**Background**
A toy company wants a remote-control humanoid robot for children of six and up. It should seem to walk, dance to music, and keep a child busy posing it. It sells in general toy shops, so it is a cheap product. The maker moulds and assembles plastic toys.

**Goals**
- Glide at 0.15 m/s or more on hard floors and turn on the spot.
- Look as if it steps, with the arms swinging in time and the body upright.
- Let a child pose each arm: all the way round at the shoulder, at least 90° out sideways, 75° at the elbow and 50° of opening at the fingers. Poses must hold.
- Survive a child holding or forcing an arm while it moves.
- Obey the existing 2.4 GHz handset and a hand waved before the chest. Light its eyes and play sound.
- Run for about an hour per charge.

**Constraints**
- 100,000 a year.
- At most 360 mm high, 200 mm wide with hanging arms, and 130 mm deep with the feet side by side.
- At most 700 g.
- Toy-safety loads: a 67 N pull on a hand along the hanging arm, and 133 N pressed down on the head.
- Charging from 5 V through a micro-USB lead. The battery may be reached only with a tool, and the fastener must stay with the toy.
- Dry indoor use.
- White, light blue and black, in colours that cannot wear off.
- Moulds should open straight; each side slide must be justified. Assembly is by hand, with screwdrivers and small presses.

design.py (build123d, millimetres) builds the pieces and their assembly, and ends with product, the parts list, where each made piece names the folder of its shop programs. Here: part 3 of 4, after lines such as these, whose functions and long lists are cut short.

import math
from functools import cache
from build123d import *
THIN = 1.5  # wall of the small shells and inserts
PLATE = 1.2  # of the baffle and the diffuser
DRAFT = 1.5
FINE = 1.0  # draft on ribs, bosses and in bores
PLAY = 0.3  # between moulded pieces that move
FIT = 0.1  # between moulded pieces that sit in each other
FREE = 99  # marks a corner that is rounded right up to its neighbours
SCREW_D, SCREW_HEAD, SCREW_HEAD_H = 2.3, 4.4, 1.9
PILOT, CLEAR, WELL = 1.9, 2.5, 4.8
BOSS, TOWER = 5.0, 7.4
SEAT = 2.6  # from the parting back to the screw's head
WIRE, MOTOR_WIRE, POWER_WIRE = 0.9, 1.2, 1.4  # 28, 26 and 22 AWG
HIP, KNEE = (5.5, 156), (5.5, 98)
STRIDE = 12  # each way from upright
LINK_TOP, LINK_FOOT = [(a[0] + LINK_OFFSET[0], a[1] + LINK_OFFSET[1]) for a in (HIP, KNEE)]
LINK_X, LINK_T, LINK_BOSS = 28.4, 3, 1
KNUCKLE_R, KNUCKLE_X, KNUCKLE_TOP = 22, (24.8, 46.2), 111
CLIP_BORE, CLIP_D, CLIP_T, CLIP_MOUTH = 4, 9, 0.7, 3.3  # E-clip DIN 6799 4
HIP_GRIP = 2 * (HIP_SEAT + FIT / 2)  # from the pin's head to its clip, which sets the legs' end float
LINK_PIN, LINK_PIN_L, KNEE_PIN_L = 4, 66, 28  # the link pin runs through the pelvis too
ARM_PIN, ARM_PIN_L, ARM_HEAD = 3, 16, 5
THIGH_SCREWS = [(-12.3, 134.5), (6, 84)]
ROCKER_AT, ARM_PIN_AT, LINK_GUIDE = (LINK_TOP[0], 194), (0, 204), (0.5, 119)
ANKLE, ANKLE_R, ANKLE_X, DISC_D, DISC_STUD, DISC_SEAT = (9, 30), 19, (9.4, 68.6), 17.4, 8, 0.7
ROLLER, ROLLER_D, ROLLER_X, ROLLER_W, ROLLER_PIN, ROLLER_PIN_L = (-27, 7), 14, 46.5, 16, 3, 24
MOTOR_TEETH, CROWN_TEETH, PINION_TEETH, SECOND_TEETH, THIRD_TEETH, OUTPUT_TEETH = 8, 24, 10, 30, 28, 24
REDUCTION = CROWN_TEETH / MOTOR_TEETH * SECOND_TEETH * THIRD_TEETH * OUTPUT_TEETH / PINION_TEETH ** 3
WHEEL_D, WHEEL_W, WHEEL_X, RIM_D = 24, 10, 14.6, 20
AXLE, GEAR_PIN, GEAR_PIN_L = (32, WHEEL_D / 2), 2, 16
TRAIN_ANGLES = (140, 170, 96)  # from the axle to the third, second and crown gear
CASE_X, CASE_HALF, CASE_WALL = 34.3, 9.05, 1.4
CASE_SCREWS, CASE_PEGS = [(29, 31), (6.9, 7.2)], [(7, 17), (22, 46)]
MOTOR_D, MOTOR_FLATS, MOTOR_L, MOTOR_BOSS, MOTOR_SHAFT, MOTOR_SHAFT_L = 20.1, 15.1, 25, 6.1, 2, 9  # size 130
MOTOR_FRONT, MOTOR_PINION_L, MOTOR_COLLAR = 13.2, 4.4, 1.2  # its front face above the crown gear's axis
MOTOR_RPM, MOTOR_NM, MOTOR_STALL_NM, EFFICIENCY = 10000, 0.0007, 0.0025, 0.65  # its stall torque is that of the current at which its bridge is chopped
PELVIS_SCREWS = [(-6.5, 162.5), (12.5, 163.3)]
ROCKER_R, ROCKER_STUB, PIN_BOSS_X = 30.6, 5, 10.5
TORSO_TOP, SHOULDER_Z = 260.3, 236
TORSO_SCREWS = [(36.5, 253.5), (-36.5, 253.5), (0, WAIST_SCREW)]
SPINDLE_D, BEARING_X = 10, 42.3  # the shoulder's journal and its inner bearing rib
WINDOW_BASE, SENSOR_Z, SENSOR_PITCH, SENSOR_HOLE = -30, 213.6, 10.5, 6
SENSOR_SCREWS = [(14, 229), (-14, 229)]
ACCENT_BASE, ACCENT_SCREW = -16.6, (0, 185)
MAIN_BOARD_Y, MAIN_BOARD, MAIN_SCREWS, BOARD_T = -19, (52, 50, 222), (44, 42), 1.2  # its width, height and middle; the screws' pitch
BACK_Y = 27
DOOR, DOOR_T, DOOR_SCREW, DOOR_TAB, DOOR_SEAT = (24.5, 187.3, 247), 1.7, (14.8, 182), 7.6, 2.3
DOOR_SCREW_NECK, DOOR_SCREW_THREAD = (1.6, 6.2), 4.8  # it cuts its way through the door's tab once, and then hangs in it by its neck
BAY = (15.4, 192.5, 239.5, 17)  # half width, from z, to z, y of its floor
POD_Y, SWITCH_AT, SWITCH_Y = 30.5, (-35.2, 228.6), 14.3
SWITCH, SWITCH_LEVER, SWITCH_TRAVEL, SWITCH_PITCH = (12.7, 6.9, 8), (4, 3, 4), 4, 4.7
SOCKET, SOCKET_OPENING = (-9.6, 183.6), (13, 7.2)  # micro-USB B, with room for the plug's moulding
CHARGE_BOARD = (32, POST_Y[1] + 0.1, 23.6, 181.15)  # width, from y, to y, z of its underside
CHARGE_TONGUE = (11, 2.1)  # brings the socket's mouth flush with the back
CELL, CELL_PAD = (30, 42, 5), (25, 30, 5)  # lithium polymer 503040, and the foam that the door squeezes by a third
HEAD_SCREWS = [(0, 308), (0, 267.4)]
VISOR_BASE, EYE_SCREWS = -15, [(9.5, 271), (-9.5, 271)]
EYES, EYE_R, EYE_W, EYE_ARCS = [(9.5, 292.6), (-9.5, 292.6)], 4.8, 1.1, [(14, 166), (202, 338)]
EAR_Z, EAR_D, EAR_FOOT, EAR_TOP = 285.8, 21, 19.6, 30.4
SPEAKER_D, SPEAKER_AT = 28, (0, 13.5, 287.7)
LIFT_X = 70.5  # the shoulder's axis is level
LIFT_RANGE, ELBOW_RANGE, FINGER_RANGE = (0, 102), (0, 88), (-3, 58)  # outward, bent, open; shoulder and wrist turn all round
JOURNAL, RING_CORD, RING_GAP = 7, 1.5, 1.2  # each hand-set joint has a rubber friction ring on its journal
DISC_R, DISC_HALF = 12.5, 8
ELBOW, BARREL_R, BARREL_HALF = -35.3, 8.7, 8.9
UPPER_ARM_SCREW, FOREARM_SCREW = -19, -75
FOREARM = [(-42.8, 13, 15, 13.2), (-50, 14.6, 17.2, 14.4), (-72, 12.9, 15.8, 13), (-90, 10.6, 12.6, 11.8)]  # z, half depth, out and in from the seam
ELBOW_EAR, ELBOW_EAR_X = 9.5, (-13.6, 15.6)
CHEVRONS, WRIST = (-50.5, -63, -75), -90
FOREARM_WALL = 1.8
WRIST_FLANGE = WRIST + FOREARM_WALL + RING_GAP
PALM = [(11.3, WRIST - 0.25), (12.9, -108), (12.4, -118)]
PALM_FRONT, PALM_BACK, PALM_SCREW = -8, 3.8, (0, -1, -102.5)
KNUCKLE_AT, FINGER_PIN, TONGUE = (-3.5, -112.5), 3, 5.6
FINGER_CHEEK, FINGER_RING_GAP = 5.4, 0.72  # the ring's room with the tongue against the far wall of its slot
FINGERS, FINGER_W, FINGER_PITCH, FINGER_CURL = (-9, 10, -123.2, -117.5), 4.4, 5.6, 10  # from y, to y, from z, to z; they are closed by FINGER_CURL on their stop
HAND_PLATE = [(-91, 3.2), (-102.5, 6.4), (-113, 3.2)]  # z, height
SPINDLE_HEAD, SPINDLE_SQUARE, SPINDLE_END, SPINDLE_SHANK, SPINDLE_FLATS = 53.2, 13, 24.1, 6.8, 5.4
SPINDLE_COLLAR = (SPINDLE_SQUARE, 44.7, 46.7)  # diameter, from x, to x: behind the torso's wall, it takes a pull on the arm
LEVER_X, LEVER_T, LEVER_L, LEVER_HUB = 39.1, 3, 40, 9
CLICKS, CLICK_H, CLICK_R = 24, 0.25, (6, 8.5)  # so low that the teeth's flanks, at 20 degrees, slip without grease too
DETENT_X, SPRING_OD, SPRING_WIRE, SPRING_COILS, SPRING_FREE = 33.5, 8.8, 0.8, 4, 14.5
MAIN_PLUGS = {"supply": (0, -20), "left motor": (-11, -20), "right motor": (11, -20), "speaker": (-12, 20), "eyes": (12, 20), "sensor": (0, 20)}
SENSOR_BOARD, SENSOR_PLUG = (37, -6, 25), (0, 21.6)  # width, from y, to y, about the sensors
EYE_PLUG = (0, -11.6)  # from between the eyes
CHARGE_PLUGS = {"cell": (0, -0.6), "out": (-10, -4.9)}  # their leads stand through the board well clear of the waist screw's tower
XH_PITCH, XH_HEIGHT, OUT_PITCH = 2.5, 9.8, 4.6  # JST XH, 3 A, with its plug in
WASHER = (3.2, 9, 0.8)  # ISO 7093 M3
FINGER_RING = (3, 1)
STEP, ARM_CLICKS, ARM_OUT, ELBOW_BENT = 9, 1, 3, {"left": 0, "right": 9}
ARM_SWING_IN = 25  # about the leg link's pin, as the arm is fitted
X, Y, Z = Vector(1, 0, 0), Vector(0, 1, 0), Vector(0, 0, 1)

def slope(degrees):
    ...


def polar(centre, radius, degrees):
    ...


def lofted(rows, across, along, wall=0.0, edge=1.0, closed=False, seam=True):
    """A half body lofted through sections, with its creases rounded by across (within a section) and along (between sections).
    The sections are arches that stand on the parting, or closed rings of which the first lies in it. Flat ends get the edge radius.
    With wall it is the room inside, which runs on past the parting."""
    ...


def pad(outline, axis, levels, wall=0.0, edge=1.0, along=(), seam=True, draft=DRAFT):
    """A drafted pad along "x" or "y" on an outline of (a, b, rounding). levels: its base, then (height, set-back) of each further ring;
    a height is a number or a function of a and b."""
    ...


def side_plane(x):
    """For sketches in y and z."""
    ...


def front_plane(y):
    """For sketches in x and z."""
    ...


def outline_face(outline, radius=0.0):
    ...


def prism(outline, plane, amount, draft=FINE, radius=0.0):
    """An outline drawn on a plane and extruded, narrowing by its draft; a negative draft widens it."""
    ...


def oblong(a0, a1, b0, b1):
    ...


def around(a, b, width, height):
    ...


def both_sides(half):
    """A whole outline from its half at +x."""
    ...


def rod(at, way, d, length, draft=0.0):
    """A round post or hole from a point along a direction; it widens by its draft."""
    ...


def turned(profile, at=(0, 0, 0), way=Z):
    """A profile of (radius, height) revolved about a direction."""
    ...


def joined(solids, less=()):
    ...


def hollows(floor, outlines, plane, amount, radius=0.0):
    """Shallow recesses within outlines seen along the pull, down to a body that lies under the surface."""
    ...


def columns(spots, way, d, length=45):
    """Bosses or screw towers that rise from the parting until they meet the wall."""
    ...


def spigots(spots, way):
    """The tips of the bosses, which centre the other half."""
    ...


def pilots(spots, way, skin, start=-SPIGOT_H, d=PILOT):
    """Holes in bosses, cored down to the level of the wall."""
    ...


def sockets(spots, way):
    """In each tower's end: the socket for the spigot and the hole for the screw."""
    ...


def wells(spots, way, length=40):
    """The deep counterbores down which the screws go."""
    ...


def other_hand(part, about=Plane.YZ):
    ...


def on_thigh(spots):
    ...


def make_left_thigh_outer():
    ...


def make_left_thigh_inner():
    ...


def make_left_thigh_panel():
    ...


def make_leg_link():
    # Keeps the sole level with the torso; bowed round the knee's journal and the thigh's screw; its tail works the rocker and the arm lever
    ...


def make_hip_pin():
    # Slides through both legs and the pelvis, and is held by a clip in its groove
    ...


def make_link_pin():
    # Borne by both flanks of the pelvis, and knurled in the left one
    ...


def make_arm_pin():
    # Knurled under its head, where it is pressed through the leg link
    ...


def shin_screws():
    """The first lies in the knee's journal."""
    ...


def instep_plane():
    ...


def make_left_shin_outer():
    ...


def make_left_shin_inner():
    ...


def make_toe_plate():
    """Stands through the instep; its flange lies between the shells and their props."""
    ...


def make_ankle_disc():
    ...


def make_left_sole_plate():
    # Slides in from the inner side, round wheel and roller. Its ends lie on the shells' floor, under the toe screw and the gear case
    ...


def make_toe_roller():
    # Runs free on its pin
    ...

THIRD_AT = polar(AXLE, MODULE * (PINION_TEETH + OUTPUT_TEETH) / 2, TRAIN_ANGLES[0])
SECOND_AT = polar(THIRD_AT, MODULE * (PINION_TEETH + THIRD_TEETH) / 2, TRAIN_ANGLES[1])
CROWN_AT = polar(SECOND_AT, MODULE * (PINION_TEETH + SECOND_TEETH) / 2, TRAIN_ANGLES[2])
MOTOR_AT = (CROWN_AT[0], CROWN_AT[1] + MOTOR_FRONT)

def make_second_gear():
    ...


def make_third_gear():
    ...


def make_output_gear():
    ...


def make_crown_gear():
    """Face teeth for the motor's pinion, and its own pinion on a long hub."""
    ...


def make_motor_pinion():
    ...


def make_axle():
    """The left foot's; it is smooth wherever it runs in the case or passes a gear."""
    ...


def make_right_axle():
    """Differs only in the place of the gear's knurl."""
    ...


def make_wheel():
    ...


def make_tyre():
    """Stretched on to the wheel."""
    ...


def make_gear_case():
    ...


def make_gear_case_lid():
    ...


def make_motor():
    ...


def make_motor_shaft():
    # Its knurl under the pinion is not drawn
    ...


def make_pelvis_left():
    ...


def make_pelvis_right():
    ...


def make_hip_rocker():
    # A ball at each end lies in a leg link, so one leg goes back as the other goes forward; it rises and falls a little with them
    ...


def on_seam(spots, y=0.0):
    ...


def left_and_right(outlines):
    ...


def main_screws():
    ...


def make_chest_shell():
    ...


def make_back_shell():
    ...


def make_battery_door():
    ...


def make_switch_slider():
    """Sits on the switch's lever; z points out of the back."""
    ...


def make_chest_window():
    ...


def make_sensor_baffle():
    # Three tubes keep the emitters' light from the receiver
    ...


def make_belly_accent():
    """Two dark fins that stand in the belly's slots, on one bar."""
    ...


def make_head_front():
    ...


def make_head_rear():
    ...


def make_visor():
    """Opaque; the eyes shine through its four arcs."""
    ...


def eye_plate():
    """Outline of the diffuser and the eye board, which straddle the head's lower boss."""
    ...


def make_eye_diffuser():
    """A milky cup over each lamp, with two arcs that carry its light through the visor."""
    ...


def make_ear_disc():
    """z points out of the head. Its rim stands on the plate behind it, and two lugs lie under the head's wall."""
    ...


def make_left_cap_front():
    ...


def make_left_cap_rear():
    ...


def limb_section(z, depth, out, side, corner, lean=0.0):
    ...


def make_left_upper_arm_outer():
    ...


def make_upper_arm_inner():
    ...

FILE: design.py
@cache
def forearm_core(side, wall=0.0):
    return lofted([limb_section(z, depth, out if side > 0 else inner, side, 4.8, lean) for (z, depth, out, inner), lean in zip(FOREARM, (-0.026, 0, 0, 0.02))], [3] * 4, [FREE] * 2, wall, 1.2)


@cache
def forearm_skin(side, wall=0.0):
    bow = [(*polar((0, ELBOW), ELBOW_EAR / math.cos(math.pi / 8), a), FREE) for a in (202.5, 157.5, 112.5, 67.5, 22.5, -22.5, -67.5, -112.5)]
    top = ELBOW_EAR_X[side > 0] - 0.6 * wall * (side > 0)
    neck = prism(around(0, ELBOW - 5.6, 15.6, 6.8), side_plane(side * (BARREL_HALF - 0.4)), ELBOW_EAR_X[side > 0] - side * (BARREL_HALF + 1.4), DRAFT)  # joins ear and body over a wide root
    return joined([forearm_core(side, wall), pad(bow, "x", [side * (BARREL_HALF - 0.5), (top, 0)], wall, 1.4, seam=False)] + [neck] * (not wall))


def forearm_notches(side):
    return [prism(oblong(-ELBOW_EAR - 0.5, ELBOW_EAR + 0.5, FOREARM[0][0] - 3, ELBOW + 12), side_plane(-side), side * (BARREL_HALF + 1 + (PLAY if side > 0 else 0.05)), DRAFT),
            rod((0, 0, WRIST - 1), Z, JOURNAL + 0.25, 4)]


@cache
def forearm_holes(side):
    if side < 0:
        scoop = hollows(forearm_core(-1, 0.7), [oblong(-8, 8, -86, -65)], side_plane(-8), -10, 4)
        return wells([Vector(0, 0, z) for z in (ELBOW, FOREARM_SCREW)], -X) + scoop
    vees = [both_sides([(0, z - 8), (6.3, z - 1.2), (4, z + 0.6), (0, z - 3.8)]) for z in CHEVRONS]
    return hollows(forearm_core(1, 0.75), vees, side_plane(10), 10) + [rod((ELBOW_EAR_X[1] - 1.3, 0, ELBOW), X, 9.6, 2, 30)]


def ear_ribs(side):
    """Two carry the ear's neck on down the wall; a cross rib braces the rim that the elbow's stop meets."""
    ramp = [(side * x, ELBOW + z) for x, z in ((BARREL_HALF + 0.4, -5), (BARREL_HALF + 0.4, -13), (17, -32), (17, -5))]
    cross = prism(around(0, ELBOW - 14.8, 36, 1.1), side_plane(side * 0.6), side * 18, -0.55)
    return [cross] + [prism(around(y, ELBOW - 18, 1.3, 28), side_plane(side * BARREL_HALF), side * 9, -0.7) & prism(ramp, front_plane(10), 20, 0) for y in (-5.8, 5.8)]


def forearm_half(side):
    skin, way, screws = forearm_skin(side), X * side, [Vector(0, 0, z) for z in (ELBOW, FOREARM_SCREW)]
    shoulder = BARREL_HALF + (RING_GAP - 0.05 if side > 0 else 0.05)
    with BuildPart() as arm:
        add(skin)
        add(joined([forearm_skin(side, FOREARM_WALL), *forearm_notches(side)], columns(screws[1:], way, BOSS if side > 0 else TOWER) + ear_ribs(side)), mode=Mode.SUBTRACT)
        add(turned([(0, 0), (JOURNAL / 2 - 0.15, 0), (JOURNAL / 2, shoulder), (5, shoulder), (5.1, 12.9), (0, 12.9)], screws[0], way))
        if side > 0:
            add(spigots(screws, way))
        add((pilots(screws, way, skin) if side > 0 else sockets(screws, way)) + forearm_holes(side), mode=Mode.SUBTRACT)
    return arm.part


@cache
def make_forearm_outer():
    return forearm_half(1)


@cache
def make_forearm_inner():
    return forearm_half(-1)


def palm_pockets():
    """Cored from the front: the room under the plate, the wrist peg's slot, and the seats of the fingers."""
    y, z = KNUCKLE_AT
    cored = lambda outline, floor: prism(outline, front_plane(floor), floor + 10, -FINE)
    tongue = TONGUE + 0.04 - (5 - y) * slope(FINE)  # at the slot's floor: the draft brings it to size at the knuckle
    return [cored(oblong(-9, 9, -108, WRIST - 2), 0.9), cored(oblong(-1, 1, WRIST - 3, WRIST_FLANGE), 1.3), cored(oblong(-tongue, tongue + FINGER_RING_GAP - 0.08, -119, -109.6), 5),
            cored(around(0, z, 19.2, FINGER_PIN + 2 * FIT), y + FINGER_PIN / 2 + FIT)]


def palm_holes():
    return wells([Vector(PALM_SCREW)], Y, 6)


@cache
def make_left_palm():
    (y, z), outline = KNUCKLE_AT, both_sides(PALM)
    side_view = [(PALM_FRONT, -85), (PALM_BACK, -85), (PALM_BACK, -104), (1, -116.6), (0, -116.8), (-4.5, -116.7), (-6.5, -115.9), (PALM_FRONT, -114)]
    bumps = left_and_right([[(*p, FREE) for p in oblong(9.9, 13.8, z - 3.3, z + 3.3)]])  # over the ends of the fingers' pin
    with BuildPart() as palm:
        add([prism(outline, front_plane(0), -PALM_BACK - 1, 8, 1.5), prism(outline, front_plane(0), 1 - PALM_FRONT, DRAFT, 1.5)])
        add(prism(side_view, side_plane(-20), 40, 0), mode=Mode.INTERSECT)
        add([pad(bump, "y", [0, (to, 0)], edge=edge, seam=False) for bump in bumps for to, edge in ((-6.8, 0.55), (0.9, 0.3))])
        add(prism(oblong(-11, -6, -102, -93), front_plane(2), -3.6, 10, 1.5))  # thumb
        collar = [(0, WRIST - 1.6), (3.4, WRIST - 1.5), (4.5, WRIST - 0.5), (4.5, WRIST - 0.04), (JOURNAL / 2, WRIST)]  # bears on the forearm's end, against the ring under the flange
        add(turned([*collar, (JOURNAL / 2, WRIST_FLANGE - 0.05), (5.5, WRIST_FLANGE + 0.05), (5.5, WRIST_FLANGE + 1.4), (0, WRIST_FLANGE + 1.6)]))
        add(palm_pockets(), mode=Mode.SUBTRACT)
        add(rod(PALM_SCREW, Y, TOWER, 2.5))
        add(sockets([Vector(PALM_SCREW)], Y) + palm_holes(), mode=Mode.SUBTRACT)
    return palm.part


@cache
def hand_plate_skin(wall=0.0):
    rows = [[(x, PALM_FRONT - d, z + lean * d) for x, d in ((10, 0), (9.5, high), (-9.5, high), (-10, 0))] for (z, high), lean in zip(HAND_PLATE, (-0.1, 0, 0.1))]
    return lofted(rows, [1.2, 1.2], [3], wall, 0.9, seam=False)


@cache
def make_hand_plate():
    (x, y, z), (knuckle_y, knuckle_z) = PALM_SCREW, KNUCKLE_AT
    with BuildPart() as plate:
        add(hand_plate_skin())
        add(hand_plate_skin(THIN), mode=Mode.SUBTRACT)
        add([rod(PALM_SCREW, -Y, BOSS, y - PALM_FRONT + 4.9, FINE), *spigots([Vector(PALM_SCREW)], -Y)])
        keepers = left_and_right([oblong(6.8, 8.8, knuckle_z - 0.1, knuckle_z + 1.3)])  # they hold the fingers' pins in their seats
        add([prism(outline, front_plane(knuckle_y - FINGER_PIN / 2 - FIT), 5, -0.7) for outline in keepers])
        add(pilots([Vector(PALM_SCREW)], -Y, hand_plate_skin()), mode=Mode.SUBTRACT)
        add([rod((k * 3.3, PALM_FRONT - 5.45, z), -Y, 1.2, 2, 15) for k in (-1, 0, 1)], mode=Mode.SUBTRACT)
    return plate.part


@cache
def make_fingers():
    """Four fingers on one knuckle bar and tongue."""
    (y, z), (front, tip, low, high) = KNUCKLE_AT, FINGERS
    with BuildPart() as fingers:
        for side, end, bar in ((-1, front, 3.8), (1, tip, 3)):
            for k in (-1.5, -0.5, 0.5, 1.5):
                add(pad([(*p, 1.2) for p in around(k * FINGER_PITCH, (low + high) / 2, FINGER_W, high - low)], "y", [y, (end - side * 2.4, 0), (end, 1)], edge=0.25, along=[1.4], seam=False, draft=0.8))
            add(prism(oblong(-9, 9, high - 2.6, high - 0.2), front_plane(y), -side * bar))
            add(prism(oblong(-TONGUE, TONGUE, high - 1, z + 1.7), front_plane(y), -side * 1.7, 0))
        add(rod((-9.3, y, z), X, FINGER_PIN, 18.6))
        add([rod((side * TONGUE, y, z), -X * side, FINGER_CHEEK, 1.2) for side in (1, -1)])  # the friction ring bears on one of these cheeks
    return fingers.part


def shank_face(gap):
    with BuildSketch() as shank:
        Circle(SPINDLE_SHANK / 2 + gap)
        Rectangle(SPINDLE_FLATS + 2 * gap, 10, mode=Mode.INTERSECT)
    return shank.face()


def spindle_core():
    thread, step = SPINDLE_END + 8, LEVER_X + LEVER_T + 1.8
    return turned([(0, thread), (1.3, thread), (1.5, step), (2.9, step), (3.15, SPINDLE_HEAD + 4), (0, SPINDLE_HEAD + 4)])


@cache
def make_shoulder_spindle():
    """Square in the cap, round in the torso and the lever, flatted in the detent; its collar lies behind the torso's wall. Built along z."""
    half, step, (collar, start, end) = SPINDLE_SQUARE / 2, LEVER_X + LEVER_T, SPINDLE_COLLAR
    with BuildPart() as spindle:
        add(prism(oblong(-half, half, -half, half), Plane.XY.offset(SPINDLE_HEAD), 2, 0, 1))
        add(turned([(0, LEVER_X - 0.2), (SPINDLE_SHANK / 2, LEVER_X - 0.2), (SPINDLE_SHANK / 2 + 0.04, step), (SPINDLE_D / 2 - 0.15, step), (SPINDLE_D / 2, SPINDLE_HEAD), (0, SPINDLE_HEAD)]))
        add(turned([(0, start), (collar / 2 - 0.4, start), (collar / 2, start + 0.4), (collar / 2, end - 0.3), (collar / 2 - 0.3, end), (0, end)]))
        add(prism(shank_face(0), Plane.XY.offset(LEVER_X - 0.2), SPINDLE_END - LEVER_X + 0.2, 0.7))
        add([spindle_core(), rod((0, 0, SPINDLE_END - 0.1), Z, PILOT, 9, -0.6)], mode=Mode.SUBTRACT)
    return spindle.part


def clicks(z, way, phase):
    """A ring of face teeth."""
    section = lambda r: Wire.make_polygon([(r, s * r * math.tan(math.pi / CLICKS) * wide, z + way * high) for s, wide, high in ((-1, 0.86, -0.01), (1, 0.86, -0.01), (1, 0.1, CLICK_H), (-1, 0.1, CLICK_H))])
    tooth = Solid.make_loft([section(r) for r in CLICK_R], True)
    return [tooth.rotate(Axis.Z, 360 * (k + phase) / CLICKS) for k in range(CLICKS)]


@cache
def make_arm_lever():
    """Its fork, toward -y, takes the leg link's pin. Built along z."""
    with BuildPart() as lever:
        with BuildSketch(Plane.XY.offset(LEVER_X)):
            Circle(LEVER_HUB)
            Polygon((-6, 0), (-4.2, -LEVER_L), (4.2, -LEVER_L), (6, 0), align=None)
            Circle(SPINDLE_SHANK / 2 + 0.15, mode=Mode.SUBTRACT)
            with Locations((0, -LEVER_L)):
                SlotCenterToCenter(19, ARM_PIN + 0.2, rotation=90, mode=Mode.SUBTRACT)
        extrude(amount=LEVER_T)
        add(clicks(LEVER_X, -1, 0))
    return lever.part


def detent_bore():
    return prism(shank_face(0.1), Plane.XY.offset(LEVER_X + 0.4), -8, 0.6)


@cache
def make_detent():
    """Slides on the spindle's flats; the spring presses its teeth into the lever's. Built along z."""
    face = LEVER_X - CLICK_H
    with BuildPart() as detent:
        add(turned([(0, DETENT_X), (4.9, DETENT_X), (5, face - 2), (LEVER_HUB, face - 2), (LEVER_HUB, face), (0, face)]))
        add(clicks(face, 1, 0.5))
        add(detent_bore(), mode=Mode.SUBTRACT)
    return detent.part


@cache
def make_detent_spring():
    with BuildPart() as spring:
        add(turned(oblong(SPRING_OD / 2 - SPRING_WIRE, SPRING_OD / 2, 0, DETENT_X - SPINDLE_END)))
    return spring.part


def bare_board(outline, holes):
    with BuildPart() as board:
        with BuildSketch():
            add(outline_face(outline, 1))
            for hole in holes:
                with Locations(hole):
                    Circle(CLEAR / 2, mode=Mode.SUBTRACT)
        extrude(amount=BOARD_T)
    return board.part


def about(spots, z):
    return [(x, height - z) for x, height in spots]


@cache
def make_main_board():
    width, height, middle = MAIN_BOARD
    return bare_board(oblong(-width / 2, width / 2, -height / 2, height / 2), about(main_screws(), middle))


@cache
def make_sensor_board():
    width, low, high = SENSOR_BOARD
    return bare_board(oblong(-width / 2, width / 2, low, high), about(SENSOR_SCREWS, SENSOR_Z))


@cache
def make_eye_board():
    return bare_board(about(eye_plate(), EYES[0][1]), about(EYE_SCREWS, EYES[0][1]))


@cache
def make_charge_board():
    (width, front, rear, _), (tongue, reach) = CHARGE_BOARD, CHARGE_TONGUE
    edge = (rear - front) / 2
    return bare_board(both_sides([(width / 2, -edge), (width / 2, edge), (tongue / 2, edge), (tongue / 2, edge + reach)]), [])


def tapping_screw(length, neck=None):
    """neck: diameter and length of a captive screw's waist, which has a blunt tip."""
    r, head = SCREW_D / 2, SCREW_HEAD / 2
    shank = [(0.8, -length), (r, 0.5 - length), (r, -neck[1] - 0.3), (neck[0] / 2, -neck[1]), (neck[0] / 2, 0)] if neck else [(0.25, -length), (r, 0.8 * SCREW_D - length), (r, 0)]
    with BuildPart() as screw:
        add(turned([(0, -length), *shank, (head, 0), (head, 1.1), (1.45, SCREW_HEAD_H), (0, SCREW_HEAD_H)]))
        with Locations((0, 0, SCREW_HEAD_H)), PolarLocations(0, 2, 0, 180):
            Box(2.4, 0.6, 2.2, mode=Mode.SUBTRACT)  # cross recess
    return screw.part


def dowel(d, length):
    with BuildPart() as pin:
        add(rod((0, 0, 0), Z, d, length))
        chamfer(pin.edges().filter_by(GeomType.CIRCLE), d / 10)
    return pin.part


def o_ring(bore, cord):
    with BuildPart() as ring:
        Torus((bore + cord) / 2, cord / 2)
    return ring.part


@cache
def make_short_screw():
    return tapping_screw(8)


@cache
def make_long_screw():
    return tapping_screw(10)

@cache
def make_door_screw():
    return tapping_screw(DOOR_SCREW_NECK[1] + DOOR_SCREW_THREAD, DOOR_SCREW_NECK)


@cache
def make_gear_pin():
    return dowel(GEAR_PIN, GEAR_PIN_L)


@cache
def make_knee_pin():
    return dowel(LINK_PIN, KNEE_PIN_L)


@cache
def make_roller_pin():
    return dowel(ROLLER_PIN, ROLLER_PIN_L)


@cache
def make_hip_clip():
    """Its mouth is toward +x."""
    with BuildPart() as clip:
        with BuildSketch():
            Circle(CLIP_D / 2)
            Circle(CLIP_BORE / 2, mode=Mode.SUBTRACT)
            Polygon((0, -CLIP_MOUTH / 2), (CLIP_D / 2, -CLIP_MOUTH / 2), (CLIP_D / 2, CLIP_MOUTH / 2), (0, CLIP_MOUTH / 2), align=None, mode=Mode.SUBTRACT)
        extrude(amount=CLIP_T)
    return clip.part


@cache
def make_friction_ring():
    return o_ring(JOURNAL, RING_CORD)


@cache
def make_finger_ring():
    return o_ring(*FINGER_RING)


@cache
def make_spring_washer():
    with BuildPart() as washer:
        add(turned(oblong(WASHER[0] / 2, WASHER[1] / 2, 0, WASHER[2])))
    return washer.part


@cache
def make_cell():
    """The pouch, with its protection board and thermistor under tape at +y."""
    width, length, thick = CELL
    with BuildPart() as cell:
        with Locations((0, -2.25, thick / 2)):
            Box(width, length - 4.5, thick)
        fillet(cell.edges().filter_by(Axis.Y), 1.5)
        with Locations((0, length / 2 - 2.25, thick / 2)):
            Box(width - 1.5, 4.5, 3.6)
    return cell.part


@cache
def make_cell_pad():
    """As thick as it is when free."""
    with BuildPart() as foam:
        Box(*CELL_PAD, align=(Align.CENTER, Align.CENTER, Align.MIN))
    return foam.part


@cache
def make_speaker():
    """Sounds toward +z."""
    r = SPEAKER_D / 2
    with BuildPart() as speaker:
        add(turned([(0, -5), (6.75, -5), (6.75, -3.1), (11.4, -3.1), (11.7, -1.1), (r, -1.1), (r, 0), (r - 2, 0), (r - 2, -0.35), (9.2, -0.35), (4.9, -1.75), (2.4, -0.85), (0, -0.55)]))
        with Locations((0, -8.9, -3.4)):
            Box(5.1, 3.6, 0.8)  # solder pads
    return speaker.part


@cache
def make_switch_body():
    (length, width, high), (along, across, _) = SWITCH, SWITCH_LEVER
    with BuildPart() as body:
        with Locations((0, 0, high / 2)):
            Box(length, width, high)
        with Locations((0, 0, high)):
            Box(along + SWITCH_TRAVEL + 0.2, across + 0.2, 2, mode=Mode.SUBTRACT)
        with Locations((0, 0, -1.2)), GridLocations(SWITCH_PITCH, 0, 3, 1):
            Box(1.2, 0.4, 4)
    return body.part


@cache
def make_switch_lever():
    along, across, high = SWITCH_LEVER
    with BuildPart() as lever:
        with Locations((0, 0, high / 2 - 0.475)):
            Box(along, across, high + 0.95)
    return lever.part


def make_right_thigh_outer():
    return other_hand(make_left_thigh_outer())


def make_right_thigh_inner():
    return other_hand(make_left_thigh_inner())


def make_right_thigh_panel():
    return other_hand(make_left_thigh_panel())


def make_right_shin_outer():
    return other_hand(make_left_shin_outer())


def make_right_shin_inner():
    return other_hand(make_left_shin_inner())


def make_right_sole_plate():
    return other_hand(make_left_sole_plate())


def make_right_cap_front():
    return other_hand(make_left_cap_front())


def make_right_cap_rear():
    return other_hand(make_left_cap_rear())


def make_right_upper_arm_outer():
    return other_hand(make_left_upper_arm_outer())


def make_right_palm():
    return other_hand(make_left_palm())


def swung(centre, axis, degrees):
    return Pos(centre) * Location((0, 0, 0), axis, degrees) * Pos(-Vector(centre))


def pointing(at, way, across=None):
    """Stands a round piece on a point, with its z along a direction."""
    return Location(Plane(origin=at, x_dir=across, z_dir=way))


def sided(hand, x, y, z):
    return Vector(hand * x, y, z)


def screws_at(spots, way, hand=1, seat=SEAT):
    """Places of screws whose heads look along a direction."""
    return [pointing(sided(hand, *(Vector(at) + way * seat)), sided(hand, *way)) for at in spots]


def meshed(phase, teeth, toward, mate_teeth):
    """The turn of a gear that meshes with one turned by phase, and lies at the angle toward from it."""
    return toward + 180 + (180 + (toward - phase) * teeth) / mate_teeth


def gear_turns():
    third = meshed(0, OUTPUT_TEETH, TRAIN_ANGLES[0], PINION_TEETH)
    second = meshed(third, THIRD_TEETH, TRAIN_ANGLES[1], PINION_TEETH)
    crown = meshed(second, SECOND_TEETH, TRAIN_ANGLES[2], PINION_TEETH)
    return third, second, crown, (crown + 180 / CROWN_TEETH - 90) * CROWN_TEETH / MOTOR_TEETH


def lever_angle(stride):
    pin = (swung((0, *LINK_TOP), X, stride) * Pos(0, *ARM_PIN_AT)).position
    return math.degrees(math.atan2(pin.Y, SHOULDER_Z - pin.Z))


def rocker_angle(stride):
    return -math.degrees(math.asin((ROCKER_AT[1] - LINK_TOP[1]) * math.sin(math.radians(stride)) / ROCKER_R))


class Side:
    torso = Pos(0, 0, (HIP[1] - KNEE[1]) * (math.cos(math.radians(STEP)) - 1))

    def __init__(self, hand):
        self.hand, self.out = hand, X * hand
        self.name, self.number = ("left", 1) if hand > 0 else ("right", 2)
        self.stride, self.axle = STEP * hand, ["Axle-1" if hand > 0 else "Right axle-1"]
        self.thigh = self.torso * swung((0, *HIP), X, self.stride)
        self.link = self.torso * swung((0, *LINK_TOP), X, self.stride)
        self.shin = self.thigh * swung((0, *KNEE), X, -self.stride)
        self.drive = self.shin * Pos(hand * CASE_X, 0, 0)
        self.motor = self.drive * pointing((0, *MOTOR_AT), -Z, Y)
        self.wheel = self.drive * pointing((0, *AXLE), self.out)
        self.swing = lever_angle(self.stride) + ARM_CLICKS * 360 / CLICKS
        self.lever, self.spindle = (self.torso * Pos(0, 0, SHOULDER_Z) * Rot(angle, 0, 0) * pointing((0, 0, 0), self.out, Y * hand) for angle in (lever_angle(self.stride), self.swing))
        self.cap = self.torso * Pos(hand * LIFT_X, 0, SHOULDER_Z) * Rot(self.swing, 0, 0)
        self.lifted = self.cap * Rot(0, -hand * ARM_OUT, 0)
        self.palm = self.lifted * swung((0, 0, ELBOW), X, -ELBOW_BENT[self.name])
        self.arm, self.forearm = (frame * Rot(0, 0, 90 - 90 * hand) for frame in (self.lifted, self.palm))  # for the pieces that both arms share

    def own(self, *names):
        """The copies of pieces that only this side has."""
        return [f"{self.name.title()} {name}-1" for name in names]

    def copies(self, *names):
        """This side's copies of shared pieces; (name, n) where each side has n of them."""
        return [f"{name}-{(self.number - 1) * each + k + 1}" for name, each in (n if isinstance(n, tuple) else (n, 1) for n in names) for k in range(each)]

    def across(self, x, y, z):
        return pointing((self.hand * x, y, z), self.out, Y * self.hand)

    def gear(self, at, turn=0.0):
        return self.drive * pointing((0, *at), X, Y) * Rot(0, 0, turn)


def spot(frame, *at):
    return [round(v, 3) for v in (frame * Pos(*at)).position]


def heading(frame, way):
    return [round(v, 5) for v in (frame * Pos(way)).position - frame.position]


def put(names, frame=None, way=None, travel=40):
    names = [names] if isinstance(names, str) else names
    return {"put": names, "from": heading(frame, way), "travel": travel} if frame else {"put": names}


def stretched_on(names):
    return {"put": names, "in_place": "opened"}


def hinge(name, on, moves, frame, at, axis, **more):
    return {"name": name, "type": "hinge", "on": on, "moves": moves, "at": spot(frame, *at), "axis": heading(frame, axis), **more}


def leads(colours, route, ends, apart=X, d=WIRE):
    """Wires along a route of (body, frame, point). They set out side by side along apart, and bend as a ribbon; each has its own points before the route and its own last one."""
    places, offsets, wires = [Vector(spot(frame, *at)) for _, frame, at in route], [], []
    for before, after in zip([places[0], *places], [*places[1:], places[-1]]):
        run = (after - before).normalized()
        apart = (apart - run * run.dot(apart)).normalized()
        offsets.append(apart * (d + 0.05))
    for k, (colour, (*first, last)) in enumerate(zip(colours, ends)):
        along = [(body, Pos(), at + offset * (k - (len(colours) - 1) / 2)) for (body, *_), at, offset in zip(route, places, offsets)]
        wires.append({"d": d, "finish": f"{colour} plastic", "through": [[body, spot(frame, *at)] for body, frame, at in (*first, *along, last)]})
    return wires


if __name__ == "__main__":
    left, right = sides = Side(1), Side(-1)
    torso = Side.torso
    third_turn, second_turn, crown_turn, motor_turn = gear_turns()
    screw, long_screw, ring = make_short_screw(), make_long_screw(), make_friction_ring()
    main_board = torso * pointing((0, MAIN_BOARD_Y, MAIN_BOARD[2]), Y, -X)
    sensor_board = torso * pointing((0, WINDOW_BASE + THIN + PLATE + BOARD_T, SENSOR_Z), -Y, X)
    eye_board = torso * pointing((0, VISOR_BASE + THIN + PLATE + BOARD_T, EYES[0][1]), -Y, X)
    charge_board = torso * Pos(SOCKET[0], (CHARGE_BOARD[1] + CHARGE_BOARD[2]) / 2, CHARGE_BOARD[3])
    cell = torso * pointing((0, BACK_Y - DOOR_T - CELL[2], BAY[2] - 0.4 - CELL[1] / 2), Y, X)
    speaker = torso * pointing(SPEAKER_AT, Y, -X)
    switch = torso * pointing((SWITCH_AT[0], SWITCH_Y, SWITCH_AT[1]), Y, X)
    slider = switch * Pos(-SWITCH_TRAVEL / 2, 0, SWITCH[2])
    rocker = torso * Pos(0, ROCKER_AT[0], spot(left.link, 0, *ROCKER_AT)[2] - torso.position.Z) * Rot(0, 0, rocker_angle(STEP))
    toe = instep_plane()

    assembly = Compound(children=[
        torso * make_chest_shell(),  # Chest shell-1
        torso * make_back_shell(),  # Back shell-1
        torso * make_chest_window(),  # Chest window-1
        torso * make_sensor_baffle(),  # Sensor baffle-1
        torso * make_belly_accent(),  # Belly accent-1
        torso * make_battery_door(),  # Battery door-1
        main_board * make_main_board(),  # Main board-1
        sensor_board * make_sensor_board(),  # Sensor board-1
        charge_board * make_charge_board(),  # Charge board-1
        cell * make_cell(),  # Cell-1
        torso * pointing((0, BAY[3], BAY[2] - 4 - CELL_PAD[1] / 2), Y, X) * make_cell_pad(),  # Cell pad-1
        switch * make_switch_body(),  # Switch body-1
        slider * make_switch_lever(),  # Switch lever-1
        slider * make_switch_slider(),  # Switch slider-1
        *[torso * place * screw for place in screws_at(on_seam(TORSO_SCREWS), Y)],  # Torso screw
        *[torso * place * screw for place in screws_at(on_seam(main_screws(), MAIN_BOARD_Y), Y, seat=BOARD_T)],  # Board screw
        *[torso * place * long_screw for place in screws_at(on_seam(SENSOR_SCREWS, WINDOW_BASE), Y, seat=THIN + PLATE + BOARD_T)],  # Sensor screw
        torso * pointing((ACCENT_SCREW[0], ACCENT_BASE, ACCENT_SCREW[1]), Y) * screw,  # Accent screw-1
        torso * pointing((DOOR_SCREW[0], BACK_Y - DOOR_SEAT, DOOR_SCREW[1]), Y) * make_door_screw(),  # Door screw-1
        torso * make_head_front(),  # Head front-1
        torso * make_head_rear(),  # Head rear-1
        torso * make_visor(),  # Visor-1
        torso * make_eye_diffuser(),  # Eye diffuser-1
        eye_board * make_eye_board(),  # Eye board-1
        speaker * make_speaker(),  # Speaker-1
        *[torso * s.across(EAR_FOOT, 0, EAR_Z) * make_ear_disc() for s in sides],  # Ear disc
        *[torso * place * screw for place in screws_at(on_seam(HEAD_SCREWS), Y)],  # Head screw
        *[torso * place * long_screw for place in screws_at(on_seam(EYE_SCREWS, VISOR_BASE), Y, seat=THIN + PLATE + BOARD_T)],  # Eye screw
        torso * make_pelvis_left(),  # Pelvis left-1
        torso * make_pelvis_right(),  # Pelvis right-1
        rocker * make_hip_rocker(),  # Hip rocker-1
        *[torso * place * screw for place in screws_at([(0, *p) for p in PELVIS_SCREWS], -X)],  # Pelvis screw
        torso * left.across(HIP_GRIP / 2, *HIP) * make_hip_pin(),  # Hip pin-1
        right.thigh * pointing((-HIP_GRIP / 2, *HIP), -X, -Z) * make_hip_clip(),  # Hip clip-1
        torso * left.across(LINK_PIN_L / 2, *LINK_TOP) * make_link_pin(),  # Link pin-1
        *[s.link * Pos(s.hand * (LINK_X + LINK_T / 2), 0, 0) * make_leg_link() for s in sides],  # Leg link
        *[s.link * pointing(sided(s.hand, LINK_X - LINK_BOSS, *ARM_PIN_AT), -s.out) * make_arm_pin() for s in sides],  # Arm pin
        left.thigh * make_left_thigh_outer(),  # Left thigh outer-1
        left.thigh * make_left_thigh_inner(),  # Left thigh inner-1
        left.thigh * make_left_thigh_panel(),  # Left thigh panel-1
        right.thigh * make_right_thigh_outer(),  # Right thigh outer-1
        right.thigh * make_right_thigh_inner(),  # Right thigh inner-1
        right.thigh * make_right_thigh_panel(),  # Right thigh panel-1
        *[s.thigh * place * screw for s in sides for place in screws_at(on_thigh(THIGH_SCREWS), -X, s.hand)],  # Thigh screw
        left.shin * make_left_shin_outer(),  # Left shin outer-1
        left.shin * make_left_shin_inner(),  # Left shin inner-1
        left.shin * make_left_sole_plate(),  # Left sole plate-1
        right.shin * make_right_shin_outer(),  # Right shin outer-1
        right.shin * make_right_shin_inner(),  # Right shin inner-1
        right.shin * make_right_sole_plate(),  # Right sole plate-1
        *[s.shin * pointing(sided(s.hand, *toe.origin), toe.z_dir, X) * make_toe_plate() for s in sides],  # Toe plate
        *[s.shin * s.across(ANKLE_X[1] - DISC_SEAT, *ANKLE) * make_ankle_disc() for s in sides],  # Ankle disc
        *[s.shin * place * screw for s in sides for place in screws_at(shin_screws(), -X, s.hand)],  # Shin screw
        *[s.shin * s.across((sum(KNUCKLE_X) - KNEE_PIN_L) / 2, *LINK_FOOT) * make_knee_pin() for s in sides],  # Knee pin
        *[s.shin * s.across(ROLLER_X - ROLLER_PIN_L / 2, *ROLLER) * make_roller_pin() for s in sides],  # Roller pin
        *[s.shin * s.across(ROLLER_X, *ROLLER) * make_toe_roller() for s in sides],  # Toe roller
        *[s.drive * make_gear_case() for s in sides],  # Gear case
        *[s.drive * make_gear_case_lid() for s in sides],  # Gear case lid
        *[s.drive * place * screw for s in sides for place in screws_at([(0, *p) for p in CASE_SCREWS], -X)],  # Case screw
        *[s.gear(at) * Pos(0, 0, -GEAR_PIN_L / 2) * make_gear_pin() for s in sides for at in (CROWN_AT, SECOND_AT, THIRD_AT)],  # Gear pin
        *[s.motor * make_motor() for s in sides],  # Motor
        *[s.motor * make_motor_shaft() for s in sides],  # Motor shaft
        *[s.motor * Pos(0, 0, MOTOR_SHAFT_L - MOTOR_PINION_L) * Rot(0, 0, motor_turn) * make_motor_pinion() for s in sides],  # Motor pinion
        *[s.gear(CROWN_AT, crown_turn) * make_crown_gear() for s in sides],  # Crown gear
        *[s.gear(SECOND_AT, second_turn) * make_second_gear() for s in sides],  # Second gear
        *[s.gear(THIRD_AT, third_turn) * make_third_gear() for s in sides],  # Third gear
        *[s.gear(AXLE) * make_output_gear() for s in sides],  # Output gear
        left.wheel * make_axle(),  # Axle-1
        right.wheel * make_right_axle(),  # Right axle-1
        *[s.wheel * Pos(0, 0, WHEEL_X) * make_wheel() for s in sides],  # Wheel
        *[s.wheel * Pos(0, 0, WHEEL_X) * make_tyre() for s in sides],  # Tyre
        *[s.lever * make_arm_lever() for s in sides],  # Arm lever
        *[s.spindle * make_shoulder_spindle() for s in sides],  # Shoulder spindle
        *[s.spindle * make_detent() for s in sides],  # Detent
        *[s.spindle * Pos(0, 0, SPINDLE_END) * make_detent_spring() for s in sides],  # Detent spring
        *[s.spindle * Pos(0, 0, SPINDLE_END - WASHER[2]) * make_spring_washer() for s in sides],  # Spring washer
        *[s.spindle * pointing((0, 0, SPINDLE_END - WASHER[2]), -Z) * screw for s in sides],  # Spindle screw
        left.cap * make_left_cap_front(),  # Left cap front-1
        left.cap * make_left_cap_rear(),  # Left cap rear-1
        right.cap * make_right_cap_front(),  # Right cap front-1
        right.cap * make_right_cap_rear(),  # Right cap rear-1
        *[s.cap * pointing(Y * SEAT, Y) * screw for s in sides],  # Cap screw
        *[s.cap * pointing(Y * (DISC_HALF + RING_GAP / 2 - FIT), Y) * ring for s in sides],  # Shoulder ring
        left.lifted * make_left_upper_arm_outer(),  # Left upper arm outer-1
        right.lifted * make_right_upper_arm_outer(),  # Right upper arm outer-1
        *[s.arm * make_upper_arm_inner() for s in sides],  # Upper arm inner
        *[s.arm * pointing((-SEAT, 0, UPPER_ARM_SCREW), -X) * screw for s in sides],  # Upper arm screw
        *[s.forearm * make_forearm_outer() for s in sides],  # Forearm outer
        *[s.forearm * make_forearm_inner() for s in sides],  # Forearm inner
        *[s.forearm * pointing((-SEAT, 0, z), -X) * screw for s in sides for z in (ELBOW, FOREARM_SCREW)],  # Forearm screw
        *[s.forearm * pointing((BARREL_HALF + (RING_GAP - 0.05) / 2, 0, ELBOW), X) * ring for s in sides],  # Elbow ring
        *[s.palm * Pos(0, 0, WRIST_FLANGE - RING_GAP / 2) * ring for s in sides],  # Wrist ring
        left.palm * make_left_palm(),  # Left palm-1
        right.palm * make_right_palm(),  # Right palm-1
        *[s.palm * make_hand_plate() for s in sides],  # Hand plate
        *[s.palm * pointing(Vector(PALM_SCREW) + Y * SEAT, Y) * screw for s in sides],  # Hand screw
        *[s.palm * swung((0, *KNUCKLE_AT), X, FINGER_CURL) * make_fingers() for s in sides],  # Fingers
        *[s.palm * s.across(TONGUE + FINGER_RING_GAP / 2 - 0.02, *KNUCKLE_AT) * make_finger_ring() for s in sides],  # Finger ring
    ])

    white, blue, black, natural = "#f4f4f0 plastic", "#52b5ee plastic", "#141416 plastic", "#ebe7d8 plastic"
    handed = lambda *names: [f"{hand} {name}" for name in names for hand in ("Left", "Right")]
    made = [("ABS", white, ["Chest shell", "Back shell", "Battery door", "Head front", "Head rear", "Pelvis left", "Pelvis right", "Upper arm inner", "Forearm outer",
                            "Forearm inner", "Wheel", *handed("thigh outer", "thigh inner", "shin outer", "shin inner", "sole plate", "upper arm outer")]),
            ("ABS", blue, ["Ear disc", "Switch slider", "Toe plate", "Ankle disc", "Hand plate", *handed("thigh panel", "cap front", "cap rear")]),
            ("ABS", black, ["Visor", "Chest window", "Sensor baffle", "Belly accent", "Fingers", *handed("palm")]),
            ("PC", "white plastic", ["Eye diffuser"]), ("TPE", "dark grey rubber", ["Tyre"]), ("acetal (POM)", black, ["Leg link"]),
            ("acetal (POM)", natural, ["Hip rocker", "Toe roller", "Gear case", "Gear case lid", "Motor pinion", "Crown gear", "Second gear", "Third gear", "Output gear", "Arm lever", "Detent", "Shoulder spindle"]),
            ("cold-heading steel C10C", "zinc steel", ["Hip pin", "Link pin", "Arm pin", "Axle", "Right axle"]), ("spring steel", "steel", ["Detent spring"]),
            ("FR4", "green plastic", ["Main board", "Sensor board", "Eye board", "Charge board"])]
    pieces = {name: {"folder": name.lower().replace(" ", "_"), "material": material, "finish": finish} for material, finish, names in made for name in names}
    pieces |= {f"{name} screw": {"bought": "TAPPING 2.3x8"} for name in ("Torso", "Board", "Accent", "Head", "Pelvis", "Thigh", "Shin", "Case", "Spindle", "Cap", "Upper arm", "Forearm", "Hand")}
    pieces |= {f"{name} screw": {"bought": "TAPPING 2.3x10"} for name in ("Sensor", "Eye")}
    pieces |= {f"{name} pin": {"bought": f"ISO2338 {size}"} for name, size in (("Gear", "2x16"), ("Knee", "4x28"), ("Roller", "3x24"))}
    pieces |= {"Hip clip": {"bought": "DIN6799 4"},
               "Door screw": {"bought": "captive pan-head tapping screw 2.3 x 11, waisted to 1.6", "material": "zinc steel", "finish": "zinc steel", "grams": 0.42,
                              "threads": [{"male": True, "d": SCREW_D, "pitch": -1, "from": [0, 0, -DOOR_SCREW_NECK[1]], "to": [0, 0, -DOOR_SCREW_NECK[1] - DOOR_SCREW_THREAD]}]}}
    pieces |= {f"{name} ring": {"bought": f"ORING {size}"} for name, size in (("Shoulder", "7x1.5"), ("Elbow", "7x1.5"), ("Wrist", "7x1.5"), ("Finger", "3x1"))}
    unit = lambda name, material, finish, grams: {"bought": name, "material": material, "finish": finish, "grams": grams}
    motor, slide_switch = "small brushed DC motor 130, 3.7 V, 13000 rpm, with knurled shaft", "slide switch SPDT, 12.7 x 6.9, 4 mm travel, lever 4, 3 A"
    pieces |= {"Motor": unit(motor, "steel", "zinc steel", 16.6), "Motor shaft": unit(motor, "steel", "steel", 0.27),
               "Switch body": unit(slide_switch, "zinc steel", "zinc steel", 1.54), "Switch lever": unit(slide_switch, "pom", black, 0.3),
               "Cell": unit("lithium polymer pouch cell 503040, 3.7 V, 600 mAh, 10C, with 6 A protection board, 10k NTC thermistor and 3-way XH plug", "foil pouch, lithium polymer", "silver foil", 12.8),
               "Cell pad": unit("self-adhesive foam pad 25 x 30 x 5", "foam", "grey foam", 0.2), "Speaker": unit("mylar-cone toy speaker, 28 mm, 8 ohm, 0.5 W", "zinc steel", "dark grey paint", 5.5),
               "Spring washer": unit("large washer ISO7093 M3, 9 x 0.8", "zinc steel", "zinc steel", 0.35)}

    bodies = {"torso": ["Chest shell-1"], "rocker": ["Hip rocker-1"], "switch": ["Switch lever-1", "Switch slider-1"]}
    joins = [["Speaker-1", "Head rear-1", "glue"], ["Switch body-1", "Back shell-1", "glue"], ["Cell pad-1", "Back shell-1", "glue"], ["Link pin-1", "Pelvis left-1", "press"], ["Hip clip-1", "Hip pin-1", "snap"]]
    joints = [hinge("rocker", "torso", "rocker", rocker, (0, 0, 0), Z, type="turn-slide", range=[-0.7, 0.8]),
              {"name": "switch", "type": "slide", "on": "torso", "moves": "switch", "at": spot(slider, 0, 0, 0), "axis": [1, 0, 0], "range": [0, SWITCH_TRAVEL]}]
    stops, loops, couples, followers, springs, drives, limb_groups = [], [], [], [], [], [], []
    for s in sides:
        n, inward = s.name, -s.out
        bodies |= {f"{n} thigh": s.own("thigh outer", "thigh inner", "thigh panel") + s.copies(("Thigh screw", 2)), f"{n} link": s.copies("Leg link", "Arm pin"),
                   f"{n} shin": s.own("shin outer", "shin inner", "sole plate") + s.copies("Toe plate", "Ankle disc", ("Shin screw", 4), "Knee pin", "Roller pin", "Gear case", "Gear case lid", ("Case screw", 2), ("Gear pin", 3), "Motor"),
                   f"{n} roller": s.copies("Toe roller"), f"{n} rotor": s.copies("Motor shaft", "Motor pinion"), f"{n} crown gear": s.copies("Crown gear"), f"{n} second gear": s.copies("Second gear"),
                   f"{n} third gear": s.copies("Third gear"), f"{n} wheel": s.axle + s.copies("Output gear", "Wheel", "Tyre"), f"{n} lever": s.copies("Arm lever"), f"{n} detent": s.copies("Detent"),
                   f"{n} shoulder": s.own("cap front", "cap rear") + s.copies("Shoulder spindle", "Detent spring", "Spring washer", "Spindle screw", "Cap screw", "Shoulder ring"),
                   f"{n} upper arm": s.own("upper arm outer") + s.copies("Upper arm inner", "Upper arm screw"), f"{n} forearm": s.copies("Forearm outer", "Forearm inner", ("Forearm screw", 2), "Elbow ring"),
                   f"{n} hand": s.own("palm") + s.copies("Hand plate", "Hand screw", "Wrist ring"), f"{n} fingers": s.copies("Fingers", "Finger ring")}
        pressed = [*[s.copies(name) + s.axle for name in ("Output gear", "Wheel")], *[s.copies(*pair) for pair in (("Arm pin", "Leg link"), ("Motor pinion", "Motor shaft"), ("Tyre", "Wheel"))]]
        joins += [[*pair, "press"] for pair in pressed] + [[*pair, "glue"] for pair in (s.own("thigh panel", "thigh outer"), s.own("shin outer") + s.copies("Ankle disc"))]
        stride, link_x = [-STRIDE - s.stride, STRIDE - s.stride], s.hand * (LINK_X + LINK_T / 2)
        joints += [hinge(f"{n} hip", "torso", f"{n} thigh", torso, (link_x, *HIP), X, range=stride, holds_by="load"),  # no motor of its own: the feet's drives swing and hold it over the floor
                   hinge(f"{n} knee", f"{n} thigh", f"{n} shin", s.thigh, (link_x, *KNEE), X), hinge(f"{n} link", "torso", f"{n} link", torso, (link_x, *LINK_TOP), X), hinge(f"{n} roller", f"{n} shin", f"{n} roller", s.shin, (s.hand * ROLLER_X, *ROLLER), X),
                   hinge(f"{n} wheel", f"{n} shin", f"{n} wheel", s.drive, (0, *AXLE), X), hinge(f"{n} rotor", f"{n} shin", f"{n} rotor", s.motor, (0, 0, 0), Z),
                   *[hinge(f"{n} {gear} gear", f"{n} shin", f"{n} {gear} gear", s.drive, (0, *at), X) for gear, at in (("third", THIRD_AT), ("second", SECOND_AT), ("crown", CROWN_AT))],
                   hinge(f"{n} lever", "torso", f"{n} lever", torso, (s.hand * LEVER_X, 0, SHOULDER_Z), X),
                   hinge(f"{n} shoulder", f"{n} lever", f"{n} shoulder", s.cap, (0, 0, 0), -X, holds_by=s.copies("Detent", "Arm lever")),
                   {"name": f"{n} detent", "type": "slide", "on": f"{n} shoulder", "moves": f"{n} detent", "at": spot(s.spindle, 0, 0, DETENT_X), "axis": heading(torso, inward), "range": [0, CLICK_H + 0.2]},
                   hinge(f"{n} side lift", f"{n} shoulder", f"{n} upper arm", s.cap, (0, 0, 0), -Y * s.hand, range=[a - ARM_OUT for a in LIFT_RANGE], holds_by=s.copies("Shoulder ring") + s.own("upper arm outer")),
                   hinge(f"{n} elbow", f"{n} upper arm", f"{n} forearm", s.palm, (0, 0, ELBOW), -X, range=[a - ELBOW_BENT[n] for a in ELBOW_RANGE], holds_by=s.copies("Elbow ring") + s.own("upper arm outer")),
                   hinge(f"{n} wrist", f"{n} forearm", f"{n} hand", s.palm, (0, 0, WRIST), Z * s.hand, holds_by=s.copies("Wrist ring", "Forearm outer")),
                   hinge(f"{n} fingers", f"{n} hand", f"{n} fingers", s.palm, (0, *KNUCKLE_AT), -X, range=FINGER_RANGE, holds_by=s.copies("Finger ring") + s.own("palm"))]
        stops += [{"joint": f"{n} hip", "at": end, "between": s.own("thigh inner") + ["Link pin-1"]} for end in stride]
        loops += [{"between": [f"{n} link", f"{n} shin"], "at": spot(s.shin, link_x, *LINK_FOOT), "axis": [1, 0, 0]},
                  {"between": [f"{n} link", "rocker"], "type": "slot", "at": spot(rocker, s.hand * ROCKER_R, 0, 0), "axis": [0, 0, 1], "along": [1, 0, 0]},  # a ball in a round eye
                  {"between": [f"{n} lever", f"{n} link"], "type": "slot", "at": spot(s.link, s.hand * (LEVER_X + LEVER_T / 2), *ARM_PIN_AT), "axis": [1, 0, 0], "along": heading(s.lever, Y)}]
        train = [("wheel", "Output gear"), ("third gear", "Third gear"), ("second gear", "Second gear"), ("crown gear", "Crown gear"), ("rotor", "Motor pinion")]
        ratios = [-teeth / PINION_TEETH for teeth in (OUTPUT_TEETH, THIRD_TEETH, SECOND_TEETH)] + [CROWN_TEETH / MOTOR_TEETH]
        couples += [{"follows": f"{n} {fast}", "drive": f"{n} {slow}", "ratio": ratio, "between": s.copies(pinion, gear)} for (slow, gear), (fast, pinion), ratio in zip(train, train[1:], ratios)]
        followers += [{"joint": f"{n} detent", "between": s.copies("Detent", "Arm lever"), "toward": -1}]
        springs += [{"copy": s.copies("Detent spring")[0], "from": [f"{n} shoulder", spot(s.spindle, 0, 0, SPINDLE_END)], "to": [f"{n} detent", spot(s.spindle, 0, 0, DETENT_X)]}]
        drives += [{"joint": f"{n} wheel", "by": s.copies("Motor", "Motor shaft"), "rated": round(MOTOR_NM * REDUCTION * EFFICIENCY, 3), "peak": round(MOTOR_STALL_NM * REDUCTION * EFFICIENCY, 3),
                    "speed": round(MOTOR_RPM * 6 / REDUCTION)}]
        each = lambda frame, way, *names: [put(s.copies(name), frame, way) for name in names]
        limb_groups += [
            {"group": f"{n} motor", "steps": [put(s.copies("Motor", "Motor shaft")), *each(torso, -Z, "Motor pinion")]},
            {"group": f"{n} axle", "steps": [put(s.axle), *each(torso, X if s.hand < 0 else -X, "Output gear")]},
            {"group": f"{n} drive", "steps": [put(s.copies("Gear case")), *each(torso, X, ("Gear pin", 3)), put(f"@{n} motor", torso, X), *each(torso, X, "Second gear", "Third gear", "Crown gear"), put(f"@{n} axle", torso, X),
                                              *each(torso, X, "Gear case lid"), *each(torso, -X, ("Case screw", 2)), *each(torso, s.out, "Wheel", "Tyre")]},
            {"group": f"{n} link", "steps": [put(s.copies("Leg link")), *each(torso, inward, "Arm pin")]},
            # The leg is stacked in its outer shin half. The motor's lead, plug and all, is laid into both cleats while shin and thigh lie open
            {"group": f"{n} leg", "steps": [put(s.own("shin outer")), *each(torso, s.out, "Ankle disc"), *each(torso, inward, "Toe plate", "Roller pin", "Toe roller", "Knee pin"),
                                            *[put(names, torso, inward, 60) for names in (f"@{n} drive", s.own("sole plate"), s.own("thigh outer"), f"@{n} link", s.own("thigh inner"))],
                                            *each(torso, inward, ("Thigh screw", 2)), put(s.own("shin inner"), torso, inward, 60), *each(torso, inward, ("Shin screw", 4))]},
            {"group": f"{n} fingers", "steps": [put(s.copies("Fingers")), *each(s.palm, s.out, "Finger ring")]},
            {"group": f"{n} hand", "steps": [put(s.own("palm")), stretched_on(s.copies("Wrist ring")),  # the ring stays closed and is stretched over the flange
                                             {**put(f"@{n} fingers", s.palm, -Y), "turn": {"at": spot(s.palm, 0, *KNUCKLE_AT), "axis": heading(s.palm, -X), "angle": FINGER_CURL}},
                                             *each(s.palm, -Y, "Hand plate"), *each(s.palm, Y, "Hand screw")]},
            {"group": f"{n} upper arm", "steps": [put(s.own("upper arm outer")), *each(s.arm, -X, "Upper arm inner", "Upper arm screw")]},
            {"group": f"{n} lower arm", "steps": [put(s.copies("Forearm outer")), *each(s.forearm, -X, "Elbow ring"), put(f"@{n} upper arm", s.forearm, -X), put(f"@{n} hand", s.forearm, -X), *each(s.forearm, -X, "Forearm inner", ("Forearm screw", 2))]},
            {"group": f"{n} spindle", "steps": [put(s.copies("Shoulder spindle")), *each(torso, inward, "Arm lever", "Detent", "Detent spring", "Spring washer", "Spindle screw")]},
            {"group": f"{n} arm", "steps": [put(s.own("cap rear")), *each(s.cap, -Y, "Shoulder ring"), put(f"@{n} lower arm", s.cap, -Y, 60), put(f"@{n} spindle", s.cap, -Y, 60), put(s.own("cap front"), s.cap, -Y), *each(s.cap, Y, "Cap screw")]}]

    numbered = lambda name, count: [f"{name}-{k + 1}" for k in range(count)]
    in_turn = lambda way, *names: [put(name, torso, way, 60) for name in names]
    order = [*limb_groups,
             {"group": "speaker half", "steps": [put("Head rear-1"), *in_turn(-Y, "Speaker-1", numbered("Ear disc", 2))]},
             {"group": "head", "steps": [put("Head front-1"), *in_turn(Y, "Visor-1", "Eye diffuser-1", "Eye board-1", numbered("Eye screw", 2), "@speaker half", numbered("Head screw", 2))]},
             {"group": "chest", "steps": [put("Chest shell-1"), *in_turn(Y, "Chest window-1", "Sensor baffle-1", "Sensor board-1", numbered("Sensor screw", 2), "Belly accent-1", "Accent screw-1", "Main board-1", numbered("Board screw", 4))]},
             {"group": "back", "steps": [put("Back shell-1"), *in_turn(-Y, "Switch slider-1", ["Switch body-1", "Switch lever-1"], "Charge board-1")]},
             {"group": "legs", "steps": [put("Pelvis left-1"), *in_turn(-X, "Hip rocker-1", "Pelvis right-1", numbered("Pelvis screw", 2)), *in_turn(X, "Link pin-1", "@left leg"), put("Hip pin-1", torso, X, 90),
                                         *in_turn(-X, "@right leg"), put("Hip clip-1", right.thigh, Z, 8), *[put(s.own("thigh panel"), torso, s.out) for s in sides]]},
             # The chest lies face down in a cradle that has rests for limbs and head. They are laid into it one by one; each arm is hooked on its pin and swung down into its bearings
             put("@chest"), *in_turn(Y, "@legs"),
             *[{**put(f"@{s.name} arm", s.lever, Y, 12), "path": [[12 * v for v in heading(s.lever * Rot(0, 0, -s.hand * ARM_SWING_IN), Y)], [0, 70, 0]],
                "turn": {"at": spot(s.link, 0, *ARM_PIN_AT), "axis": [1, 0, 0], "angle": -ARM_SWING_IN}} for s in sides],
             *in_turn(Y, "@head", "@back", numbered("Torso screw", 3), "Cell pad-1", "Cell-1"),
             {**put("Battery door-1", torso, Y), "turn": {"at": spot(torso, 0, BACK_Y, DOOR[2]), "axis": [1, 0, 0], "angle": 35}}, *in_turn(Y, "Door screw-1")]

    # Rails: 5 V, 0.3 A from USB to the charger, which reads the cell's thermistor; the cell's 3.7 V through 3 A plugs, a 2 A resettable fuse and the slide switch, 0.6 A mean;
    # 3.0 V, 60 mA for controller, radio and sensors. Each motor hangs on a bridge of four 4 A MOSFETs, which is chopped at 1.2 A, and on a 0.5 A resettable fuse, by two wires
    # through knee and hip; so the cell gives 2.8 A at most, and sags by 0.55 V. Speaker and eyes hang on a transistor each, through the neck; emitters and 38 kHz receiver on the controller by five wires.
    # The switch is the only hard stop, and cuts all loads.
    inside = lambda *points: [("torso", torso, at) for at in points]
    pins = lambda frame, at, count, pitch, z: [("torso", frame, (at[0] + (k - (count - 1) / 2) * pitch, at[1], z)) for k in range(count)]
    plug = lambda name, count=2, pitch=2, high=6: pins(main_board, MAIN_PLUGS[name], count, pitch, BOARD_T + high)
    pair, supply, contacts = ("red", "black"), plug("supply", 2, XH_PITCH, XH_HEIGHT), pins(switch, (0, 0), 3, SWITCH_PITCH, -2.8)
    feed, cell_plug = pins(charge_board, CHARGE_PLUGS["out"], 2, OUT_PITCH, BOARD_T), pins(charge_board, CHARGE_PLUGS["cell"], 3, XH_PITCH, BOARD_T + XH_HEIGHT)
    # The cell's lead lies in the door's boss, so that it is plugged in with the cell out of its bay; the supply's lets the back stand 90 off the chest
    cell_loop = inside((4, 27.4, 199.8), (4.5, 29, 204), (5, 29, 211), (3.5, 29, 216), (0, 29, 217.5), (-3.5, 29, 216), (-5, 29, 211), (-3.8, 28.8, 201), (-3.2, 26.6, 196.6), (-4.6, 23, 195.5), (-8, 18.3, 195.6))
    service_loop = inside((-15, 9, 222), (-8, 10, 229), (4, 10, 230), (14, 9, 225), (16, 8, 216), (8, 7, 212), (-3, 5, 217), (-11, 3, 216), (-12, 2, 208), (-5, 1, 203), (0, -3.5, 202))
    cables = [*leads(("red", "white", "black"), cell_loop, zip(pins(cell, (4, CELL[1] / 2 - 1.5), 3, -2, CELL[2] - 0.7), cell_plug), -X, POWER_WIRE),
              *leads(["red"], inside((-22, 11.5, 195), (-23, 12.5, 210), (-29, 11, 218), (-34, 8, 225)), [(feed[0], contacts[1])], d=POWER_WIRE),
              *leads(pair, service_loop, [(contacts[2], *inside((-27.5, 8, 225), (-21.5, 8, 220)), supply[0]), (feed[1], *inside((-17.5, 11, 195), (-17, 10, 212)), supply[1])], -X, POWER_WIRE),
              *leads(pair, inside((4, 5, 276.5), (6, 2, 268), (6, 0, 257), (10, -6, 246)), zip(pins(speaker, (0, -8.9), 2, 2.7, -3.8), plug("speaker", 2, 1.5, 4.5)), -X),
              *leads(pair, inside((-2.5, -6, 279), (-6, -3, 270), (-6, -2, 257), (-10, -6, 246)), zip(pins(eye_board, EYE_PLUG, 2, -3.6, 0), plug("eyes", 2, 1.5, 4.5)), -X),
              *leads(("red", "yellow", "white", "green", "black"), inside((0, -22.8, 238.5), (0, -22, 246.5), (0, -16.5, 250), (0, -10.5, 248.5), (0, -8.5, 244.5)),
                     zip(pins(sensor_board, SENSOR_PLUG, 5, -3.6, 0), plug("sensor", 5, 1.5, 4.5)), -X)]
